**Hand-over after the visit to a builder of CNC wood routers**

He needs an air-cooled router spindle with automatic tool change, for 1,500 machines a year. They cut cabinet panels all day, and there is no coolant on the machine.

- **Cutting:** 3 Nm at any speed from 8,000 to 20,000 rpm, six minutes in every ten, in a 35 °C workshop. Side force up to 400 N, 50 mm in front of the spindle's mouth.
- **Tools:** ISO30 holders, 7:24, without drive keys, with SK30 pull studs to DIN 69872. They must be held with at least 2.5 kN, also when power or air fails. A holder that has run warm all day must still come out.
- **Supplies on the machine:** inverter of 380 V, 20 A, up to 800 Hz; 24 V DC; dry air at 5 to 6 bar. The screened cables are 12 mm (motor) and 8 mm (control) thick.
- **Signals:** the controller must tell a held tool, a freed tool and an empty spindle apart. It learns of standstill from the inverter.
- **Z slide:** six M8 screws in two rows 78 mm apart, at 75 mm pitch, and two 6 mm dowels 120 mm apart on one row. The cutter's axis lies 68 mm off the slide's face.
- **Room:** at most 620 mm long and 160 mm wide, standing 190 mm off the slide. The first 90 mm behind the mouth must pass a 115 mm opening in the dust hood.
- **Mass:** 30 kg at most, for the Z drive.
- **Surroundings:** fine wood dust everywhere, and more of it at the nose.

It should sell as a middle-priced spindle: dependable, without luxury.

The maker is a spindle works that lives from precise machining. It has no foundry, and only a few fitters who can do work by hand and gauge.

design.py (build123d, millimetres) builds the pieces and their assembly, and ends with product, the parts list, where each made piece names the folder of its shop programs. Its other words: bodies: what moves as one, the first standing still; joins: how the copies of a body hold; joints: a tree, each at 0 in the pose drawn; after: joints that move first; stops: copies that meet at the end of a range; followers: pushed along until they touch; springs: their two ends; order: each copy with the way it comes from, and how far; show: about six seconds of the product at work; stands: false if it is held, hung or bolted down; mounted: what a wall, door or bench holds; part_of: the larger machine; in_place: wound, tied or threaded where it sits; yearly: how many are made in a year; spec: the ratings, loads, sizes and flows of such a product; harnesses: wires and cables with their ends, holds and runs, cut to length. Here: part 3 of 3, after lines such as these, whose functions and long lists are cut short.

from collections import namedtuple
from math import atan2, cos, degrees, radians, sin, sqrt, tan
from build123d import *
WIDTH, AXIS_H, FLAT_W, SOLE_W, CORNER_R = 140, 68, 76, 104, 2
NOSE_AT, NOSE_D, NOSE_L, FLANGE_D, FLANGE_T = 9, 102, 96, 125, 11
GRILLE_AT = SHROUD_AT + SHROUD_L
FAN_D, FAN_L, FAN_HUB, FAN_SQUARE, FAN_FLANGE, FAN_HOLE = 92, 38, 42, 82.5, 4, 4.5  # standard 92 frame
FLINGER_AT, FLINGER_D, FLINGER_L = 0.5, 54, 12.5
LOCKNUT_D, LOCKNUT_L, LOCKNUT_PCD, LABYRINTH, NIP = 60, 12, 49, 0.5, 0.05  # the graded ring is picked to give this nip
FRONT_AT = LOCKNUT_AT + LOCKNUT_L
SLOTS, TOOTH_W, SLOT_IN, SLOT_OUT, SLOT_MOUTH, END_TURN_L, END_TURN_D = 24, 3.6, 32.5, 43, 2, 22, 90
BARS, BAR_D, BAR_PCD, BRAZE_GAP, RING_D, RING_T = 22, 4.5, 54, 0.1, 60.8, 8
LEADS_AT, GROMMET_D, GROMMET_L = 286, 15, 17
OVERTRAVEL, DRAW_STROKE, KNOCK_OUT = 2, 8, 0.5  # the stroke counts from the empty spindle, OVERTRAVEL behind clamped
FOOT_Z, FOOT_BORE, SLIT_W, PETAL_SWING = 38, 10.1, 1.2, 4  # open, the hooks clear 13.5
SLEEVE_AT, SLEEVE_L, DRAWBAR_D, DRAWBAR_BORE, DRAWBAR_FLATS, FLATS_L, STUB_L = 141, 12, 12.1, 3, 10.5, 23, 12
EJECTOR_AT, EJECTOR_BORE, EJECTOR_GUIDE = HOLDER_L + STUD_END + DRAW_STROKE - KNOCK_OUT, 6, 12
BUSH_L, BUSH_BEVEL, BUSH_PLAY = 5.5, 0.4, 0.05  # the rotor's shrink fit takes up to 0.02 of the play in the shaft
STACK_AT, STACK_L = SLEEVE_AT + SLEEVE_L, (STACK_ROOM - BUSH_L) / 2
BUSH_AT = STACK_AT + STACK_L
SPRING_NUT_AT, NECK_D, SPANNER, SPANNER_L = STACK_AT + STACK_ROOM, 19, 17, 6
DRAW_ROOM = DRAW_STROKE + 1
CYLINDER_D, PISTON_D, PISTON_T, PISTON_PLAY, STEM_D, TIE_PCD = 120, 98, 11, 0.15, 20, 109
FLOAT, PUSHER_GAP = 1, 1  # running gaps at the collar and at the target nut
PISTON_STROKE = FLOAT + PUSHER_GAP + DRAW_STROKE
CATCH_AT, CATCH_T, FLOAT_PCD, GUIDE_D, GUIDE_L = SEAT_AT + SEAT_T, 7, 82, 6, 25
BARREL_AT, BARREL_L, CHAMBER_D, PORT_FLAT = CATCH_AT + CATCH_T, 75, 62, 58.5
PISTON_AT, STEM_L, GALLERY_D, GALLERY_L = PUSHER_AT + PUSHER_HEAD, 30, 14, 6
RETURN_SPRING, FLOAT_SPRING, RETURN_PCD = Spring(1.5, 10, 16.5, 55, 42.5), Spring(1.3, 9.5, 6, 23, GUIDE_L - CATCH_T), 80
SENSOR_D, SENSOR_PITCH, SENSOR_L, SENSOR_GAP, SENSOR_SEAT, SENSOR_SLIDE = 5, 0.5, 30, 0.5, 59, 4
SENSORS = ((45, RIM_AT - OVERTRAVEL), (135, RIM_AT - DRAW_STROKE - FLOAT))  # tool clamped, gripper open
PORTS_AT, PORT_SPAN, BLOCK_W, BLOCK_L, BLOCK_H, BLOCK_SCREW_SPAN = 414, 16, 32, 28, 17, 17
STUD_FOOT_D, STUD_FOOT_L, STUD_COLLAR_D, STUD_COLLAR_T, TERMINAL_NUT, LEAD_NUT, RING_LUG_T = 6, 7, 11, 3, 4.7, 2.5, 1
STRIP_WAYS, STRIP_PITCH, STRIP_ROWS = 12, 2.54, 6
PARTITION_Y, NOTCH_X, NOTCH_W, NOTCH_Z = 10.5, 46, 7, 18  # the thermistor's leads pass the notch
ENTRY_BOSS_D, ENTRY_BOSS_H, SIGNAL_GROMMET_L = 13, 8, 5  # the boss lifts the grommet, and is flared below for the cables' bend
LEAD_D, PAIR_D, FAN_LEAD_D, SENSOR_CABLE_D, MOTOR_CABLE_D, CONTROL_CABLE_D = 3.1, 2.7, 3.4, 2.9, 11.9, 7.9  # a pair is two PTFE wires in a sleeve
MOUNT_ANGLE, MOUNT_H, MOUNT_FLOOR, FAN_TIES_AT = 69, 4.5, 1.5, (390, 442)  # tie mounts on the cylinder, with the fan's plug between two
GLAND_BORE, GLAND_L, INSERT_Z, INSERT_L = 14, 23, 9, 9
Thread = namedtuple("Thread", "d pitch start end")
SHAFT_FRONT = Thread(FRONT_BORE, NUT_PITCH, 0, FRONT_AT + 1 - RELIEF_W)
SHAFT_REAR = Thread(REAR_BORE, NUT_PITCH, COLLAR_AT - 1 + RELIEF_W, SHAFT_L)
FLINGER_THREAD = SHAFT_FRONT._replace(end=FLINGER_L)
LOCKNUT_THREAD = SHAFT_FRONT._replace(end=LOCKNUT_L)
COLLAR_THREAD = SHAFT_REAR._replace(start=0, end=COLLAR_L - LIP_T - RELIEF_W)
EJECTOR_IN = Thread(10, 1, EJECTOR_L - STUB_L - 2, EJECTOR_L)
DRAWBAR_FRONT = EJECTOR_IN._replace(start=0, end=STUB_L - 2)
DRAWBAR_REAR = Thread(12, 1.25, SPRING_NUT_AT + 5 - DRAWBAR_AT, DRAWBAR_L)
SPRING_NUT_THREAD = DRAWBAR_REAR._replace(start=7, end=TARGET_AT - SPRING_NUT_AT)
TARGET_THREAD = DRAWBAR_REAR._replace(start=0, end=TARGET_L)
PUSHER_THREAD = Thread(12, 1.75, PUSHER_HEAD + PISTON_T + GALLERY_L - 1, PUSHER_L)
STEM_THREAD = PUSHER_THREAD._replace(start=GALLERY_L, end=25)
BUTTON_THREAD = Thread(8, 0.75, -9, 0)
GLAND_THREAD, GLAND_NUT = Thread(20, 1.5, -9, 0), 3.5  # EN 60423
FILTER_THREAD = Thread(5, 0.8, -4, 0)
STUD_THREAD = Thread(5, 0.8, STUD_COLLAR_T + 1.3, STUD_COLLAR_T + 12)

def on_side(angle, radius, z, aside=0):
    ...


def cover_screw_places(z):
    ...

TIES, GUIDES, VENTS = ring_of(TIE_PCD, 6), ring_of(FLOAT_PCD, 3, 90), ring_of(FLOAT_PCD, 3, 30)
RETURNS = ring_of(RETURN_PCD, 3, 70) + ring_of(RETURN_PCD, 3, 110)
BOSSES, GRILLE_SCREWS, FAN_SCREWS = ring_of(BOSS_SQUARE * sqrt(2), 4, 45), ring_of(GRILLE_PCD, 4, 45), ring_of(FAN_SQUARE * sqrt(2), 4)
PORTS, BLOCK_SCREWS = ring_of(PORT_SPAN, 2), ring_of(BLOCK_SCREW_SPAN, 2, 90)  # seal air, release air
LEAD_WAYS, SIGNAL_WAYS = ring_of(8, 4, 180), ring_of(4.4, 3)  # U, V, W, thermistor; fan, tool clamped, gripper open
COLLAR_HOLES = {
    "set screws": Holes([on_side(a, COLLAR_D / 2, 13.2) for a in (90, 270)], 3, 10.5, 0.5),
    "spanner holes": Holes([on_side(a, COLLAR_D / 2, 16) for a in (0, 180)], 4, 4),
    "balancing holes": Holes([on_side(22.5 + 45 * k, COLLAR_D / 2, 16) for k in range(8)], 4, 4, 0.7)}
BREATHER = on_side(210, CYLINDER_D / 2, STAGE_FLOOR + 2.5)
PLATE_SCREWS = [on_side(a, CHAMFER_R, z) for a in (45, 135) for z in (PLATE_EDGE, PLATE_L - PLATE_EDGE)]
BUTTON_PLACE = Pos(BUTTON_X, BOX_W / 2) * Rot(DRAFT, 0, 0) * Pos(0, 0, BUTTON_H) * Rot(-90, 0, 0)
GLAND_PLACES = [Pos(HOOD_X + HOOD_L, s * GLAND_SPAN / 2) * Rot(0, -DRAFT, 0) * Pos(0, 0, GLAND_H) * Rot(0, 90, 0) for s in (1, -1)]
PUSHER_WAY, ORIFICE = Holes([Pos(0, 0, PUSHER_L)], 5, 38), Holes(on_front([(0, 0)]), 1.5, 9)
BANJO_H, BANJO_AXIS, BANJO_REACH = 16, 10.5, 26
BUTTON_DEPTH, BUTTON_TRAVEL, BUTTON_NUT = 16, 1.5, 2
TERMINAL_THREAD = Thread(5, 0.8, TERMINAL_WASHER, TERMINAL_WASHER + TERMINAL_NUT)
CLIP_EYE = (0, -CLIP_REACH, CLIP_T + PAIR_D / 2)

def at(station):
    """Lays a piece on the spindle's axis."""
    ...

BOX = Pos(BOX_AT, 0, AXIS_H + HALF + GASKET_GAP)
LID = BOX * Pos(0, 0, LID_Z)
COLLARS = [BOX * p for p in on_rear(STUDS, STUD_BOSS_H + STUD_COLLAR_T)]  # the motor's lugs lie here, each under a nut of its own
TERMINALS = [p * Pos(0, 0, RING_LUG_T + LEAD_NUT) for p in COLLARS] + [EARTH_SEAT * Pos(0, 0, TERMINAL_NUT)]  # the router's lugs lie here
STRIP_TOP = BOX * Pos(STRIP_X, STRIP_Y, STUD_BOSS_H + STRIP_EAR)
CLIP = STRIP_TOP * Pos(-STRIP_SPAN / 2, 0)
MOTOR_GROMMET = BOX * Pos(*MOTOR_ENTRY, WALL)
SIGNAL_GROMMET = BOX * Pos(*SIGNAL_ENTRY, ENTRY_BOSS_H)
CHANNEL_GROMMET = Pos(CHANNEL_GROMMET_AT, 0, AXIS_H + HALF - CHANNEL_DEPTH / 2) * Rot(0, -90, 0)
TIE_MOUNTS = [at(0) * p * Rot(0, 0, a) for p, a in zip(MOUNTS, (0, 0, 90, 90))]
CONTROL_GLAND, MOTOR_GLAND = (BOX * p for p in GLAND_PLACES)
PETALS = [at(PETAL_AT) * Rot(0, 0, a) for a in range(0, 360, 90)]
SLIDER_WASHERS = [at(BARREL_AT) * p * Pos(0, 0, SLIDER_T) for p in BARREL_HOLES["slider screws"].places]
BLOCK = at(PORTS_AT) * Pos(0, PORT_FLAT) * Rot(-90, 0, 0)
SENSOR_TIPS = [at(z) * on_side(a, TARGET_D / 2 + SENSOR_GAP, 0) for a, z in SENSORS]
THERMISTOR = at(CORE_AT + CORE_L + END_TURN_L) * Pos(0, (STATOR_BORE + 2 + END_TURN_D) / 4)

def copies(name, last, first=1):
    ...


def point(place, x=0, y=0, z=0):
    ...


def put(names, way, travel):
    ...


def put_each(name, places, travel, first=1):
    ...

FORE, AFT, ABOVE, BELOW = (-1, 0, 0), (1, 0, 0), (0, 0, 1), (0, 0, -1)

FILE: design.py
ON_AXIS = [0, 0, AXIS_H]
PETAL_JOINTS = {f"petal {k}": (f"Gripper petal-{k}", place) for k, place in enumerate(PETALS, 1)}
PETAL_PIVOT = (FOOT_BORE + SLIT_W) / 2 / sqrt(2)  # the corners of its foot
MADE = {
    ("aluminium 6063-T6", "#dedcda paint"): ("Body", "Rear cover"),
    ("aluminium 6063-T6", "black paint"): ("Shroud",),
    ("aluminium 6061-T6", "aluminium"): ("Barrel", "Second stage", "Cylinder cap", "Front piston", "Rear piston", "Air block"),
    ("alloy steel 42CrMo4", "blackened steel"): ("Nose", "Rear seat", "Locknut", "Collar nut", "Catch plate"),
    ("alloy steel 42CrMo4", "steel"): ("Inner spacer", "Outer spacer", "Graded ring", "Ejector", "Drawbar", "Sleeve", "Guide bush", "Spring nut", "Target nut", "Pusher"),
    ("case-hardening steel 20MnCr5", "steel"): ("Shaft",),
    ("stainless steel 303", "stainless steel"): ("Seal cover", "Flinger"),
    ("electrical steel NO20", "steel"): ("Stator core", "Rotor core"),
    ("copper winding", "copper"): ("Winding",),
    ("copper ETP", "copper"): ("Rotor bar",),
    ("copper CuCr1Zr", "copper"): ("End ring",),
    ("brass C360", "brass"): ("Terminal stud",),
    ("spring steel", "steel"): ("Gripper petal", "Return spring", "Float spring"),
    ("steel DC01", "black paint"): ("Access plate", "Baffle", "Grille"),
    ("steel DC01", "zinc steel"): ("Sensor slider",),
    ("rubber NBR", "black rubber"): ("Apron",),
    ("foam", "black rubber"): ("Base gasket", "Lid gasket", "Hood gasket"),
    ("PA6-GF30 V0", "black plastic"): ("Box base", "Box lid", "Hood")}
PIECES = {name: {"folder": name.lower().replace(" ", "_"), "material": material, "finish": finish} for (material, finish), names in MADE.items() for name in names}
PIECES |= {
    "Front bearing inner": {"bought": "sealed angular contact ball bearing 7008 C P4, ceramic balls, 40 x 68 x 15, matched DB pair, light preload 140 N", "material": "bearing steel 100Cr6", "finish": "steel"},
    "Rear bearing inner": {"bought": "sealed angular contact ball bearing 7007 C P4, ceramic balls, 35 x 62 x 14", "material": "bearing steel 100Cr6", "finish": "steel"},
    "Wave spring": {"bought": "wave spring 61 x 53, free length 9, 300 N at 5", "material": "spring steel", "finish": "steel"},
    "Disc spring stack": {"bought": "disc springs DIN 2093 23 x 12.2 x 1.25, 32 nested pairs, free length 99.2 mm, 300 N/mm, preload 2910 N", "material": "spring steel", "finish": "blackened steel"},
    "Garter spring": {"bought": "garter spring, wire 0.5, coil 2.4, free bore 13, pulls 10 N at bore 15.4", "material": "spring steel", "finish": "steel", "flexible": True},
    "Set screw": {"bought": "brass-tipped set screw M3x8", "material": "steel", "finish": "blackened steel"},
    "Breather filter": {"bought": "sintered bronze breather filter M5", "material": "brass", "finish": "brass"},
    "Guide screw": {"bought": "shoulder screw 6 x 25, M5", "material": "steel", "finish": "blackened steel"},
    "Sensor": {"bought": "inductive sensor M5x0.5, 30 long, flush, 24 V PNP, range 1 mm, with PUR cable 3 x 0.14", "material": "stainless steel", "finish": "stainless steel", "grams": 5},
    "Thermistor": {"bought": "PTC thermistor 130 C, with PTFE leads", "material": "plastic", "finish": "blue plastic", "grams": 1},
    "Grommet": {"bought": "four-hole sealing grommet 15", "material": "silicone", "finish": "black rubber"},
    "Signal grommet": {"bought": "three-hole sealing grommet 8", "material": "silicone", "finish": "black rubber"},
    "Channel grommet": {"bought": "square three-hole grommet for a slot of 8", "material": "silicone", "finish": "black rubber"},
    "Motor cable seal": {"bought": "sealing insert for gland M20, grips 10 to 13", "material": "rubber NBR", "finish": "black rubber"},
    "Control cable seal": {"bought": "reducing insert for gland M20, grips 6 to 9", "material": "rubber NBR", "finish": "black rubber"},
    "Terminal nut": {"bought": "combi nut M5 with captive conical spring washer", "material": "steel", "finish": "nickel"},
    "Tie mount": {"bought": "cable tie mount 12 x 8, hole 3.2, for ties of 2.5, heat-stabilised", "material": "PA6", "finish": "white plastic"},
    "Cable clip": {"bought": "P-clip for cable of 2.5 to 3, hole 3.2, heat-stabilised", "material": "PA6", "finish": "white plastic"},
    "Fan frame": {"bought": "axial fan 92 x 92 x 38, 24 V 18 W", "material": "PBT-GF30", "finish": "black plastic", "grams": 150},
    "Air elbow": {"bought": "push-in banjo elbow G1/8, tube 6", "material": "PBT-GF30", "finish": "black plastic"},
    "Signal terminals": {"bought": "push-in terminal block, 12 ways with two top entries, pitch 2.54, 0.14 to 0.5 mm2, 150 V 6 A", "material": "PA6", "finish": "green plastic"},
    **{name: {"bought": "panel push-button switch M8x0.75 with guard collar, 4 N, 24 V 1 A", "material": "PA6", "finish": "black plastic"} for name in ("Release switch", "Release button", "Switch nut")},
    "Gland": {"bought": "cable gland M20x1.5, IP68, for cable of 8 to 14", "material": "PA6", "finish": "black plastic"},
    "Gland nut": {"bought": "gland locknut M20x1.5", "material": "brass", "finish": "nickel"},
    **{name: {"bought": size, "finish": "blackened steel"} for name, size in (
        ("Face screw", "ISO4762 M3x10"), ("Flange screw", "ISO4762 M5x16"), ("Tie bolt", "ISO4762 M6x120"), ("Block screw", "ISO4762 M3x16"),
        ("Plate screw", "ISO4762 M4x8"), ("Shroud screw", "ISO4762 M4x30"), ("Cover screw", "ISO7380 M4x10"), ("Box screw", "ISO7380 M4x10"),
        ("Grille screw", "ISO7380 M3x8"), ("Slider screw", "ISO4762 M3x8"), ("Tapping screw", "TAPPING 2.9x9.5"),
        ("Stator screw", "ISO4026 M5x10"), ("Fan screw", "ISO7380 M4x12"), ("Hood screw", "ISO7380 M4x16"), ("Mount screw", "ISO7380 M3x6"))},
    **{name: {"bought": size, "finish": "nickel"} for name, size in (("Earth nut", "ISO4032 M5"), ("Lead nut", "ISO4035 M5"), ("Earth stud", "ISO4026 M5x25"))},
    "Foot screw": {"bought": "ISO7380 M5x10", "finish": "zinc steel"},  # for the bracket of a dust hood
    **{name: {"bought": size} for name, size in (
        ("Sensor nut", "ISO4035 M5x0.5"), ("Bore seal", "ORING 92.5x3"), ("Stem seal", "ORING 19.5x3"), ("Pusher seal", "ORING 12.5x1.5"), ("Port seal", "ORING 5x1.5"),
        ("Fan nut", "ISO10511 M4"), ("Slider washer", "ISO7089 M3"))}}
PIECES |= {
    "Front bearing outer": {**PIECES["Front bearing inner"]},
    "Rear bearing outer": {**PIECES["Rear bearing inner"]},
    "Fan wheel": {**PIECES["Fan frame"], "grams": 70},
    "Banjo bolt": {**PIECES["Air elbow"], "material": "brass", "finish": "nickel"}}
for name, male, thread in (
        ("Shaft", True, SHAFT_FRONT), ("Shaft", True, SHAFT_REAR), ("Flinger", False, FLINGER_THREAD), ("Locknut", False, LOCKNUT_THREAD),
        ("Collar nut", False, COLLAR_THREAD), ("Set screw", True, Thread(3, 0.5, 0, -8)), ("Ejector", False, EJECTOR_IN),
        ("Drawbar", True, DRAWBAR_FRONT), ("Drawbar", True, DRAWBAR_REAR), ("Spring nut", False, SPRING_NUT_THREAD),
        ("Target nut", False, TARGET_THREAD), ("Pusher", True, PUSHER_THREAD), ("Rear piston", False, STEM_THREAD),
        ("Terminal stud", True, STUD_THREAD), ("Terminal nut", False, TERMINAL_THREAD),
        ("Guide screw", True, Thread(5, 0.8, 0, -9.5)), ("Sensor", True, Thread(SENSOR_D, SENSOR_PITCH, 0, SENSOR_L)),
        ("Gland", True, GLAND_THREAD), ("Gland nut", False, GLAND_THREAD._replace(start=GLAND_NUT)), ("Breather filter", True, FILTER_THREAD),
        ("Banjo bolt", True, Thread(9.73, 0.907, 0, -6.5)), ("Release switch", True, BUTTON_THREAD), ("Switch nut", False, BUTTON_THREAD._replace(start=BUTTON_NUT))):
    PIECES[name].setdefault("threads", []).append({"male": male, "d": thread.d, "pitch": thread.pitch, "from": [0, 0, thread.start], "to": [0, 0, thread.end]})


# ---- Harnesses
# The inverter, the 24 V supply, their fuses, the interlocks and the release valve belong to the router.
PHASES, MOTOR_AMPS = "UVW", 20
MOTOR_LUGS, SUPPLY_LUGS, EARTH_LUG, SCREEN_LUG = (55, 55, 90), (55, 55, 25), -95, -55  # degrees from the rear toward the strip
SUPPLY = [("U", "brown", MOTOR_AMPS), ("V", "black", MOTOR_AMPS), ("W", "grey", MOTOR_AMPS), ("PE", "green-yellow", 0)]
SIGNALS = {  # way of the strip, net, colour inside the spindle, amps
    "button": [(1, "BUTTON 24V", "orange", 0.01), (2, "RELEASE", "orange", 0.01)],
    "thermistor": [(3, "PTC1", "white", 0.002), (4, "PTC2", "white", 0.002)],
    "fan": [(5, "FAN 24V", "red", 0.75), (6, "FAN 0V", "black", 0.75)],
    "open": [(7, "OPEN 24V", "brown", 0.03), (8, "OPEN 0V", "blue", 0.01), (9, "OPEN", "black", 0.02)],
    "clamped": [(10, "CLAMPED 24V", "brown", 0.03), (11, "CLAMPED 0V", "blue", 0.01), (12, "CLAMPED", "black", 0.02)]}
CORE_COLOURS = "white brown green yellow grey pink blue red black violet grey-pink red-blue".split()  # DIN 47100
CONTROL = [(unit, way, net, CORE_COLOURS[way - 1], amps) for unit, ways in SIGNALS.items() for way, net, _, amps in ways]
PAIR_WIRE, GRIPPED, INSERT_MIDDLE, JACKET_END = "0.25 mm2 PTFE 600 V", GROMMET_L - 2, INSERT_Z + INSERT_L / 2, GLAND_THREAD.start - 2
THROUGH_GLAND = ["router", GLAND_L - INSERT_MIDDLE, "gland", INSERT_MIDDLE - JACKET_END, "jacket"]
FAN_PLUG = at(sum(FAN_TIES_AT) / 2) * on_side(180 - MOUNT_ANGLE, CYLINDER_D / 2 + MOUNT_H + (PAIR_D + FAN_LEAD_D) / 4, 0)


def in_box(*points):
    return [point(BOX, *p) for p in points]


def on_axis(*points):
    """Points as (station, aside, height over the axis)."""
    return [point(at(z), x, y) for z, x, y in points]


def dressed(*via):
    return {"via": via, "dressed": True}


def sleeved(*via, colour="black"):
    return {"via": via, "cover": f"{colour} sleeve"}


def lead(copy, place):
    return {"on": copy, "by": "lead", "at": point(place), "out": list(place.z_axis.direction)}


def ring_lug(stud, seat, angle, barrel=ABOVE, **more):
    return {"on": stud, "by": "ring M5", "at": point(seat), "out": point(Rot(0, 0, angle), 1), "row": barrel, "fitted_in_place": True, **more}


def ferrules(unit, row=-1, after="Hood screw-1"):
    """A unit's ways in the strip's inner (-1) or outer (1) row."""
    pins = {str(way): point(STRIP_TOP, (way - (STRIP_WAYS + 1) / 2) * STRIP_PITCH, row * STRIP_ROWS / 2) for way, *_ in SIGNALS[unit]}
    return {"on": "Signal terminals-1", "by": "ferrule", "at": [sum(c) / len(pins) for c in zip(*pins.values())], "out": ABOVE, "row": AFT, "pins": pins, "after": after}


def fan_plug(out, mate):
    return {"on": "Barrel-1", "by": "JST SM 2", "at": point(FAN_PLUG), "out": out, "row": list(FAN_PLUG.y_axis.direction), "mates": f"{mate}.plug"}


def router_ends(gland):
    """The router's cable is drawn from the gland's mouth inward; its jacket ends inside the hood."""
    way = list(-gland.z_axis.direction)
    return {"router": {"by": "open", "at": point(gland, z=GLAND_L), "out": way}, "jacket": {"by": "strip", "at": point(gland, z=JACKET_END), "along": way}}


def grip(copy, place, x, y, z, **more):
    return {"by": copy, "at": point(place, x, y, z), "along": list(place.z_axis.direction), **more}


def motor_grips(k):
    return {name: grip("Grommet-1", MOTOR_GROMMET, *LEAD_WAYS[k], (side * GRIPPED - GROMMET_L) / 2) for name, side in (("foot", -1), ("grommet", 1))}


def signal_grips(k):
    hole = (*SIGNAL_WAYS[k], -SIGNAL_GROMMET_L / 2)
    return {"channel": grip("Channel grommet-1", CHANNEL_GROMMET, *hole), "floor": grip("Signal grommet-1", SIGNAL_GROMMET, *hole, after="@base")}


def tie(k, d):
    return {"tie": f"Tie mount-{k}", "at": point(TIE_MOUNTS[k - 1], z=MOUNT_H + d / 2), "along": list(TIE_MOUNTS[k - 1].y_axis.direction)}

def signal_wires(unit, start, size=PAIR_WIRE):
    return [[net, f"{start}.{pin}", f"strip.{way}", f"{size} {colour}", amps] for pin, (way, net, colour, amps) in enumerate(SIGNALS[unit], 1)]


def phase_lead(k, colour, station, angle, in_motor, to_stud):
    """It is laced to the end turn as far as the angle, and leaves it along the rim, toward the grommet."""
    root = at(station) * on_side(angle, END_TURN_D / 2 + 1, 0) * Rot(80 if angle > 90 else -80, 0, 0)
    lug = ring_lug(f"Terminal stud-{k + 1}", COLLARS[k] * Pos(0, 0, RING_LUG_T), MOTOR_LUGS[k], BELOW, after="Box screw-1")
    return {"name": f"Motor lead {PHASES[k]}", "after": "Grommet-1", "ends": {"winding": lead("Winding-1", root), "stud": lug}, "holds": motor_grips(k),
            "runs": [dressed("winding", *in_motor, "foot", GRIPPED, "grommet", *to_stud, "stud")],
            "wires": [[PHASES[k], "winding.1", "stud.1", f"4 mm2 PTFE 600 V {colour}", MOTOR_AMPS]]}


def sensor_cable(k, unit, side, over_float, jacket, in_box_run):
    return {"name": f"Sensor {unit}", "after": "Channel grommet-1",
            "ends": {"sensor": lead(f"Sensor-{k}", SENSOR_TIPS[k - 1] * Pos(0, 0, SENSOR_L)),
                     "jacket": {"by": "strip", "at": point(BOX, *jacket), "along": (-4, 3, 0)}, "strip": ferrules(unit)},
            "holds": {"tie": tie(k, SENSOR_CABLE_D), **signal_grips(k)},
            "runs": [["sensor", 38, *on_axis(*[(SENSORS[k - 1][1], side * x, y) for x, y in ((46, 52), (37, 61))]), "tie"], ["tie", *over_float, "channel"],
                     dressed("channel", 22.5, *on_axis((321, 2 * side, 67.5)), "floor", *in_box_run, "strip")],
            "cables": [{"kind": "3x0.14 PUR sensor cable, grey", "d": SENSOR_CABLE_D, "from": "sensor", "to": "jacket",
                        "cores": [[net, str(pin), str(pin), colour, amps] for pin, (_, net, colour, amps) in enumerate(SIGNALS[unit], 1)]}],
            "wires": signal_wires(unit, "jacket", "0.14 mm2")}


HARNESSES = [
    phase_lead(0, "red", 284, 58, [33, *on_axis((282.5, 10, 45.5))], [35, *in_box((49, -1.5, 12), (39, -5, 14))]),
    phase_lead(1, "yellow", 285, 126, [33.5, *on_axis((285.5, -13.5, 44), (286, -7, 47.5))], [18, *in_box((55, -6.5, 9.5))]),
    phase_lead(2, "blue", 291, 120, [31.5, *on_axis((290.5, -9.5, 46))], [16, *in_box((62, -3, 9))]),
    {"name": "Thermistor", "after": "Grommet-1",
     "ends": {"bead": lead("Thermistor-1", THERMISTOR * Pos(4, 0, 1.5) * Rot(0, 90, 0)), "strip": ferrules("thermistor")},
     "holds": {**motor_grips(3), "notch": {"at": point(BOX, NOTCH_X - 0.5, PARTITION_Y + 1, NOTCH_Z + 3), "along": (-1, 2, 0)}},
     "runs": [sleeved("bead", 48, *on_axis((300, 15.5, 39.5), (291.5, 19, 44), (286.5, 9, 46.5)), "foot", GRIPPED, "grommet", 27, *in_box((53.5, 5, 15)), "notch", colour="white"),
              ["notch", 9.5, "strip"]],
     "wires": signal_wires("thermistor", "bead")},
    sensor_cable(1, "clamped", 1, [56, *on_axis((371, 11, 64.5), (360, 4.5, 64.5))], (74, 14, 21), [28.5, *in_box((83.5, 5.5, 18)), "jacket", 16.5, *in_box((66.5, 17, 22.5))]),
    sensor_cable(2, "open", -1, [49, *on_axis((363, -9, 64.5), (350, -3, 64.5))], (72, 11, 21), [30.5, *in_box((82.5, 2, 18.5)), "jacket", 23, *in_box((61.5, 15, 23.5))]),
    {"name": "Fan feed", "after": "Channel grommet-1",
     "ends": {"plug": fan_plug(FORE, "Fan lead"), "strip": ferrules("fan")},
     "holds": {"tie": tie(3, PAIR_D), **signal_grips(0), "sleeve": {"at": point(BOX, 60, 13.5, 16), "along": FORE}},
     "runs": [["plug", 14, "tie"], ["sleeve", 18, *in_box((53, 14.5, 21)), "strip"],
              sleeved("tie", 69, *on_axis((378, -16, 61.5), (371, -6, 61.5), (358, 0, 63)), "channel", 17.5, "floor", 44, *in_box((86, 6.5, 16), (73.5, 12, 14.5)), "sleeve")],
     "wires": signal_wires("fan", "plug")},
    {"name": "Fan lead", "after": "@fan",  # tied through a spare hole of the fan's frame, and plugged through the window
     "ends": {"fan": lead("Fan frame-1", at(GRILLE_AT - FAN_FLANGE) * on_side(45, FAN_D / 2, 0)), "plug": fan_plug(AFT, "Fan feed")},
     "holds": {"corner": {"tie": "Fan frame-1", "at": point(at(GRILLE_AT - FAN_L - FAN_LEAD_D / 2), 0, FAN_SCREWS[1][1] + FAN_HOLE / 2), "along": (0, 1, 0)},
               "tie": tie(4, FAN_LEAD_D)},
     "runs": [sleeved("fan", 68, *on_axis((533, 37, 42), (514, 24, 51)), "corner", 77, *on_axis((500, -13, 58), (480, -22, 54), (460, -24, 59)), "tie"), ["tie", 14, "plug"]],
     "wires": [[net, f"fan.{pin}", f"plug.{pin}", f"AWG24 {colour}", amps] for pin, (_, net, colour, amps) in enumerate(SIGNALS["fan"], 1)]},
    {"name": "Button", "after": "Terminal nut-1",  # its loop lets the lid lie open beside the box
     "ends": {"switch": {"on": "Release switch-1", "by": "solder", "at": point(LID * BUTTON_PLACE, z=-BUTTON_DEPTH), "out": list(-BUTTON_PLACE.z_axis.direction), "row": AFT, "pitch": 4},
              "strip": ferrules("button", after="Terminal nut-1")},
     "holds": {"clip": {"by": "Cable clip-1", "at": point(CLIP, *CLIP_EYE), "along": AFT}},
     "runs": [sleeved("switch", 75, *in_box((20, 2, 21), (7, 3.5, 20), (5.5, 17, 16), (15, 22, 13)), "clip"), ["clip", 21, *in_box((37, 13.5, 19)), "strip"]],
     "wires": signal_wires("button", "switch")},
    {"name": "Motor cable", "after": "Hood screw-1",  # the screen is twisted into a sleeved tail
     "ends": {**router_ends(MOTOR_GLAND), **{net: ring_lug(f"Terminal stud-{k + 1}", TERMINALS[k], SUPPLY_LUGS[k]) for k, net in enumerate(PHASES)},
              "PE": ring_lug("Earth stud-1", TERMINALS[3], EARTH_LUG), "screen": ring_lug("Earth stud-1", TERMINALS[3] * Pos(0, 0, RING_LUG_T), SCREEN_LUG)},
     "holds": {"gland": grip("Motor cable seal-1", MOTOR_GLAND, 0, 0, INSERT_MIDDLE)},
     "runs": [THROUGH_GLAND,
              dressed("jacket", 95, *in_box((107, -10.5, 17.5), (94, -7.5, 17), (81, -7, 18), (68, -7.5, 21.5), (55, -4.5, 22.5), (41.5, -5, 20.5)), "U"),
              dressed("jacket", 74.5, *in_box((108, -11.5, 13.5), (96, -9, 12.5), (84, -8, 13), (71, -7.5, 16), (59.5, -6, 18)), "V"),
              dressed("jacket", 49.5, *in_box((108, -14.5, 16), (96, -13, 16.5), (83, -12.5, 17)), "W"),
              dressed("jacket", 111.5, *in_box((108, -14.5, 12.5), (83, -12, 11), (74, -12, 10), (62, -12.5, 6), (47, -12.5, 5), (29, -13, 5)), "PE"),
              dressed("jacket", 101, *in_box((109, -12, 10.5), (97, -8, 9), (85, -5.5, 10), (72, -5.5, 8), (60, -7.5, 5), (48, -8.5, 4.5), (35, -7, 5.5)), "screen")],
     "cables": [{"kind": "4x4 screened motor cable 600 V", "d": MOTOR_CABLE_D, "from": "router", "to": "jacket", "cores": [[net, net, net, colour, amps] for net, colour, amps in SUPPLY]}],
     "wires": [*[[net, f"jacket.{net}", f"{net}.1", f"4 mm2 {colour}", amps] for net, colour, amps in SUPPLY], ["PE", "jacket.screen", "screen.1", "1.5 mm2 green-yellow"]]},
    {"name": "Control cable", "after": "Hood screw-1",  # its screen is earthed in the router's cabinet only
     "ends": {**router_ends(CONTROL_GLAND), **{unit: ferrules(unit, 1) for unit in SIGNALS}},
     "holds": {"gland": grip("Control cable seal-1", CONTROL_GLAND, 0, 0, INSERT_MIDDLE), "fork": {"at": point(BOX, 73, 21, 21), "along": (-4, 3, 1)}},
     "runs": [THROUGH_GLAND, sleeved("jacket", 52.5, *in_box((95, 10, 14.5), (82.5, 12.5, 16.5)), "fork", colour="grey"),
              dressed("fork", 41.5, *in_box((60, 26.5, 23.5), (45, 26.5, 24.5)), "button"), dressed("fork", 36, *in_box((62, 24, 24.5), (50, 24, 24.5)), "thermistor"),
              dressed("fork", 31, *in_box((58, 20.5, 24.5)), "fan"), dressed("fork", 23, *in_box((61, 22, 22.5)), "open"), dressed("fork", 15.5, *in_box((66, 23.5, 22.5)), "clamped")],
     "cables": [{"kind": "12x0.25 screened control cable", "d": CONTROL_CABLE_D, "from": "router", "to": "jacket",
                 "cores": [[net, str(way), str(way), colour, amps] for _, way, net, colour, amps in CONTROL]}],
     "wires": [[net, f"jacket.{way}", f"{unit}.{way}", f"0.25 mm2 {colour}", amps] for unit, way, net, colour, amps in CONTROL]}]

product = {
    "name": "Air-cooled router spindle with automatic tool change, 9 kW, ISO30",
    "yearly": 1500,
    "part_of": "CNC router",
    "stands": False,
    "mounted": ["Body-1"],
    "pieces": PIECES,
    "bodies": {
        "frame": ["Body-1"],
        "shaft": ["Shaft-1", "Flinger-1", "Locknut-1", "Inner spacer-1", "Rotor core-1", "Collar nut-1", "Sleeve-1", "Disc spring stack-1",
                  *copies("Rotor bar", BARS), *copies("End ring", 2), *copies("Front bearing inner", 2), *copies("Rear bearing inner", 2), *copies("Set screw", 2)],
        "drawbar": ["Drawbar-1", "Ejector-1", "Garter spring-1", "Spring nut-1", "Target nut-1"],
        "bush": ["Guide bush-1", "Disc spring stack-2"],
        **{name: [copy] for name, (copy, _) in PETAL_JOINTS.items()},
        "cylinder": ["Catch plate-1", "Barrel-1", "Second stage-1", "Cylinder cap-1", "Air block-1", "Stem seal-1", *copies("Bore seal", 4, 3),
                     "Breather filter-1", *copies("Tie bolt", 6), *copies("Return spring", 6), *[c for name in ("Slider washer", "Slider screw", "Tie mount", "Mount screw") for c in copies(name, 4)],
                     *[c for name in ("Sensor", "Sensor slider", "Sensor nut", "Port seal", "Block screw", "Banjo bolt") for c in copies(name, 2)]],
        "pistons": ["Rear piston-1", "Front piston-1", "Pusher-1", "Pusher seal-1", *copies("Bore seal", 2)],
        "seal air elbow": ["Air elbow-1"],
        "release air elbow": ["Air elbow-2"],
        "fan": ["Fan wheel-1"],
        "button": ["Release button-1"]},
    "joins": [  # the threads of ejector, pusher and steel screws also take locking compound
        ["Stator core-1", "Body-1", "press"], ["Rotor core-1", "Shaft-1", "press"],  # shrunk on hot
        ["Winding-1", "Stator core-1", "glue"], ["Thermistor-1", "Winding-1", "glue"],  # wedged or laced, then varnished
        ["Grommet-1", "Body-1", "press"], ["Signal grommet-1", "Box base-1", "press"],
        ["Control cable seal-1", "Gland-1", "press"], ["Motor cable seal-1", "Gland-2", "press"],
        ["Apron-1", "Access plate-1", "glue"], ["Lid gasket-1", "Box lid-1", "glue"], ["Hood gasket-1", "Hood-1", "glue"],
        *[[ring, "Shaft-1", "press"] for ring in copies("Front bearing inner", 2) + copies("Rear bearing inner", 2)],
        *[[bar, ring, "braze"] for bar in copies("Rotor bar", BARS) for ring in copies("End ring", 2)],  # by induction, one end at a time
        *[["Box base-1", stud, "overmould"] for stud in copies("Terminal stud", 3)]],
    "joints": [
        {"name": "spindle", "type": "hinge", "on": "frame", "moves": "shaft", "at": point(at(FRONT_AT)), "axis": FORE},
        {"name": "fan", "type": "hinge", "on": "frame", "moves": "fan", "at": point(at(GRILLE_AT - FAN_L / 2)), "axis": AFT},
        {"name": "button", "type": "slide", "on": "frame", "moves": "button", "at": point(LID * BUTTON_PLACE), "axis": list(-BUTTON_PLACE.z_axis.direction), "range": [0, BUTTON_TRAVEL]},
        {"name": "float", "type": "slide", "on": "frame", "moves": "cylinder", "at": point(at(CATCH_AT)), "axis": AFT, "range": [0, FLOAT]},
        *[{"name": name, "type": "hinge", "on": "cylinder", "moves": name, "at": point(BLOCK, x, y, BLOCK_H + BANJO_AXIS), "axis": axis, "range": [0, 180]}
          for name, (x, y), axis in zip(("seal air elbow", "release air elbow"), PORTS, (BELOW, ABOVE))],  # swung clear of the glands to take their tubes
        # The pusher first meets the target nut, and only its reaction floats the cylinder
        {"name": "release", "type": "slide", "on": "cylinder", "moves": "pistons", "at": point(at(PISTON_AT)), "axis": FORE, "range": [0, PISTON_STROKE], "after": {"float": FLOAT}},
        # The pistons drive DRAW_STROKE of this range; the rest is reserve.
        {"name": "draw", "type": "slide", "on": "shaft", "moves": "drawbar", "at": point(at(SLEEVE_AT)), "axis": FORE, "range": [0, DRAW_ROOM]},
        {"name": "bush", "type": "slide", "on": "shaft", "moves": "bush", "at": point(at(BUSH_AT)), "axis": FORE, "range": [0, DRAW_STROKE / 2],
         "after": {"float": FLOAT, "release": PISTON_STROKE}},  # between equal stacks it goes half as far as the drawbar
        *[{"name": name, "type": "hinge", "on": "drawbar", "moves": name, "at": point(place, PETAL_PIVOT, 0, FOOT_Z), "axis": list(-place.y_axis.direction),
           "range": [0, PETAL_SWING], "after": {"float": FLOAT, "release": PISTON_STROKE}} for name, (_, place) in PETAL_JOINTS.items()]],
    "followers": [{"joint": "draw", "between": ["Target nut-1", "Pusher-1"], "toward": -1},  # at rest the lip holds it clear of the pusher
                  *[{"joint": name, "between": [copy, "Shaft-1"], "toward": 1} for name, (copy, _) in PETAL_JOINTS.items()]],  # by the garter spring
    "stops": [
        {"joint": "float", "at": 0, "between": ["Catch plate-1", "Rear seat-1"]},
        {"joint": "float", "at": FLOAT, "between": ["Catch plate-1", "Collar nut-1"]},
        {"joint": "release", "at": 0, "between": ["Rear piston-1", "Cylinder cap-1"]},
        {"joint": "release", "at": PISTON_STROKE, "between": ["Front piston-1", "Barrel-1"]},
        {"joint": "draw", "at": 0, "between": ["Spring nut-1", "Collar nut-1"]},
        {"joint": "draw", "at": DRAW_ROOM, "between": ["Target nut-1", "Collar nut-1"]}],
    "springs": [
        {"copy": "Disc spring stack-1", "from": ["shaft", point(at(STACK_AT))], "to": ["bush", point(at(BUSH_AT))]},
        {"copy": "Disc spring stack-2", "from": ["bush", point(at(BUSH_AT + BUSH_L))], "to": ["drawbar", point(at(SPRING_NUT_AT))]},
        *[{"copy": f"Return spring-{k}", "from": ["cylinder", point(at(PISTON_AT - RETURN_SPRING.fitted_length), x, y)], "to": ["pistons", point(at(PISTON_AT), x, y)]}
          for k, (x, y) in enumerate(RETURNS, 1)],
        *[{"copy": f"Float spring-{k}", "from": ["cylinder", point(at(BARREL_AT), x, y)], "to": ["frame", point(at(CATCH_AT + GUIDE_L), x, y)]}
          for k, (x, y) in enumerate(GUIDES, 1)]],
    "harnesses": HARNESSES,
    "order": [
        {"group": "rotor", "steps": [
            {"put": ["Rotor core-1"]}, put(copies("Rotor bar", BARS), AFT, 140), put("End ring-1", FORE, 20), put("End ring-2", AFT, 20)]},
        {"group": "stator", "steps": [{"put": ["Stator core-1"]}, {"put": ["Winding-1"], "in_place": "wound"}, put("Thermistor-1", AFT, 20)]},
        {"group": "nose", "steps": [
            {"put": ["Shaft-1"]}, put("@rotor", AFT, 220), put("Nose-1", FORE, 130),
            put(["Front bearing inner-2", "Front bearing outer-2"], FORE, 80), put(["Inner spacer-1", "Outer spacer-1"], FORE, 70),
            put(["Front bearing inner-1", "Front bearing outer-1"], FORE, 50), put("Locknut-1", FORE, 30), put("Graded ring-1", FORE, 30),
            put("Seal cover-1", FORE, 30), put(copies("Face screw", 8), FORE, 30), put("Flinger-1", FORE, 20)]},
        {"group": "clamp", "steps": [
            {"put": ["Drawbar-1"]}, put("Sleeve-1", FORE, 30), put("Ejector-1", FORE, 20),
            *[put(copy, place.x_axis.direction, 15) for copy, place in PETAL_JOINTS.values()], put("Garter spring-1", FORE, 60),
            put("Disc spring stack-1", AFT, 240), put("Guide bush-1", AFT, 150), put("Disc spring stack-2", AFT, 140), put("Spring nut-1", AFT, 50)]},
        {"group": "pistons", "steps": [
            {"put": ["Second stage-1"]}, put("Stem seal-1", FORE, 20), put("Bore seal-3", FORE, 20),
            {"group": "rear piston", "steps": [{"put": ["Rear piston-1"]}, put("Bore seal-2", AFT, 20)]}, put("@rear piston", AFT, 60),
            put("Front piston-1", FORE, 20), put("Bore seal-1", FORE, 20), put("Pusher seal-1", FORE, 20), put("Pusher-1", FORE, 40)]},
        {"group": "fan", "steps": [{"put": ["Fan frame-1", "Fan wheel-1"]}, put("Grille-1", AFT, 20), put(copies("Fan screw", 4), AFT, 20),
                                   *[{"put": [f"Fan nut-{k}"], "path": [[-8, 0, 0], [0, x / 4, y / 4]]} for k, (x, y) in enumerate(FAN_SCREWS, 1)]]},
        {"group": "plate", "steps": [{"put": ["Access plate-1"]}, put("Apron-1", BELOW, 30)]},
        *[{"group": f"sensor {k}", "steps": [{"put": [f"Sensor slider-{k}"]}, put(f"Sensor-{k}", tip.z_axis.direction, 40), put(f"Sensor nut-{k}", tip.z_axis.direction, 20)]}
          for k, tip in enumerate(SENSOR_TIPS, 1)],
        {"group": "hood", "steps": [{"put": ["Hood-1"]}, put(copies("Gland nut", 2), BELOW, 35), *put_each("Gland", GLAND_PLACES, 20), put("Hood gasket-1", FORE, 20),
                                    put(["Motor cable seal-1", "Control cable seal-1"], MOTOR_GLAND.z_axis.direction, 20)]},
        {"group": "lid", "steps": [{"put": ["Box lid-1"]}, put(["Release switch-1", "Release button-1"], BUTTON_PLACE.z_axis.direction, 20),
                                   put("Switch nut-1", -BUTTON_PLACE.z_axis.direction, 15), put("Lid gasket-1", BELOW, 10)]},
        {"put": ["Body-1"]}, put("@stator", AFT, 240), put("Stator screw-1", ABOVE, 25), put("Grommet-1", ABOVE, 30), put(copies("Foot screw", 2), FORE, 20),
        put("@nose", FORE, 260), put(copies("Flange screw", 8), FORE, 130),
        put("Rear seat-1", AFT, 70), put(copies("Flange screw", 12, 9), AFT, 40), put("Wave spring-1", AFT, 60),
        put(["Rear bearing inner-1", "Rear bearing outer-1"], AFT, 60), put(["Rear bearing inner-2", "Rear bearing outer-2"], AFT, 50),
        put("Catch plate-1", AFT, 30), put(copies("Float spring", 3), AFT, 30), put(copies("Guide screw", 3), AFT, 50),
        put("@clamp", AFT, 320), put("Collar nut-1", AFT, 50), *put_each("Set screw", [at(0) * p for p in COLLAR_HOLES["set screws"].places], 9),
        put("Target nut-1", AFT, 20), put("Barrel-1", AFT, 50), put(copies("Return spring", 6), AFT, 70), put("@pistons", AFT, 60),
        {"group": "cap", "steps": [{"put": ["Cylinder cap-1"]}, put("Bore seal-4", FORE, 20)]}, put("@cap", AFT, 20), put(copies("Tie bolt", 6), AFT, 130),
        *put_each("Breather filter", [at(0) * BREATHER], 15), *[put(f"@sensor {k}", tip.z_axis.direction, 40) for k, tip in enumerate(SENSOR_TIPS, 1)],
        *put_each("Slider washer", SLIDER_WASHERS, 10), *put_each("Slider screw", SLIDER_WASHERS, 15),
        *put_each("Tie mount", TIE_MOUNTS, 10), *put_each("Mount screw", TIE_MOUNTS, 15), put("Channel grommet-1", ABOVE, 15),
        put("Rear cover-1", AFT, 150), *put_each("Cover screw", [at(0) * p for p in cover_screw_places(0)], 15),
        put("Baffle-1", AFT, 20), put("Shroud-1", AFT, 20), put(copies("Shroud screw", 4), AFT, 90), put("@fan", AFT, 50), put(copies("Grille screw", 4), AFT, 20),
        put(copies("Port seal", 2), ABOVE, 30), put("Air block-1", ABOVE, 30), put(copies("Block screw", 2), ABOVE, 40),
        put("@plate", ABOVE, 40), *put_each("Plate screw", [at(0) * p for p in PLATE_SCREWS], 15),
        put(["Air elbow-1", "Banjo bolt-1"], ABOVE, 20), put(["Air elbow-2", "Banjo bolt-2"], ABOVE, 20),
        {"group": "base", "steps": [
            {"put": ["Box base-1"]}, put(copies("Terminal stud", 3), ABOVE, 20),  # they leave the mould as one
            put("Signal grommet-1", ABOVE, 20), put("Signal terminals-1", ABOVE, 20), put("Cable clip-1", ABOVE, 20), put(copies("Tapping screw", 5, 4), ABOVE, 20)]},
        put("Earth stud-1", ABOVE, 20), put("Earth nut-1", ABOVE, 20), put("Base gasket-1", ABOVE, 30), put("@base", ABOVE, 40), put(copies("Box screw", 4), ABOVE, 40),
        put(copies("Lead nut", 3), ABOVE, 30), put("@hood", ABOVE, 40), put(copies("Hood screw", 2), ABOVE, 50),
        put(copies("Terminal nut", 4), ABOVE, 30), put("@lid", ABOVE, 30), put(copies("Tapping screw", 3), ABOVE, 30)],
    "show": [
        {"move": {"spindle": 1080, "fan": 720}, "seconds": 2.5, "steady": True},
        {"move": {"button": BUTTON_TRAVEL, "float": FLOAT}, "seconds": 0.3},
        {"move": {"release": PISTON_STROKE, "bush": DRAW_STROKE / 2}, "seconds": 1.5},
        {"move": {"button": 0, "release": 0, "bush": 0}, "seconds": 1.5},
        {"move": {"float": 0}, "seconds": 0.2}],
    "spec": {
        "size": [549, WIDTH, None], "grams": 25000, "volts": 380, "watts": 9000,
        "mates": [["Shaft-1", "ISO30 spindle", ON_AXIS, FORE], *[["Air block-1", "G1/8 port", point(BLOCK, x, y, BLOCK_H), ABOVE] for x, y in PORTS], ["Body-1", "M8"]],
        "work": [{"drive": "release", "by": "fluid", "out": "draw", "travel": DRAW_STROKE, "newtons": 5550, "rated": 7400}],  # discs 4100, a stuck taper 1450
        "loads": [{"joint": "spindle", "newton_metres": 7.2}, {"on": "Shaft-1", "newtons": 500, "way": [0, 1, 0], "at": ON_AXIS},  # twice the rated torque
                  {"in": "Barrel-1", "bar": 6}, {"in": "Second stage-1", "bar": 6}],
        "flows": [{"of": "air", "bar": 6, "in": point(BLOCK, -PORT_SPAN / 2, BANJO_REACH - 3, BLOCK_H + BANJO_AXIS), "out": point(at(EJECTOR_AT + 3)),
                   "open": {"float": FLOAT, "release": PISTON_STROKE}, "bore": ORIFICE.d},
                  {"of": "air", "bar": 2, "in": point(BLOCK, PORT_SPAN / 2, BANJO_REACH - 3, BLOCK_H + BANJO_AXIS),
                   "out": point(at(NOSE_AT), (FLINGER_D + LABYRINTH) / 2)}]},
}
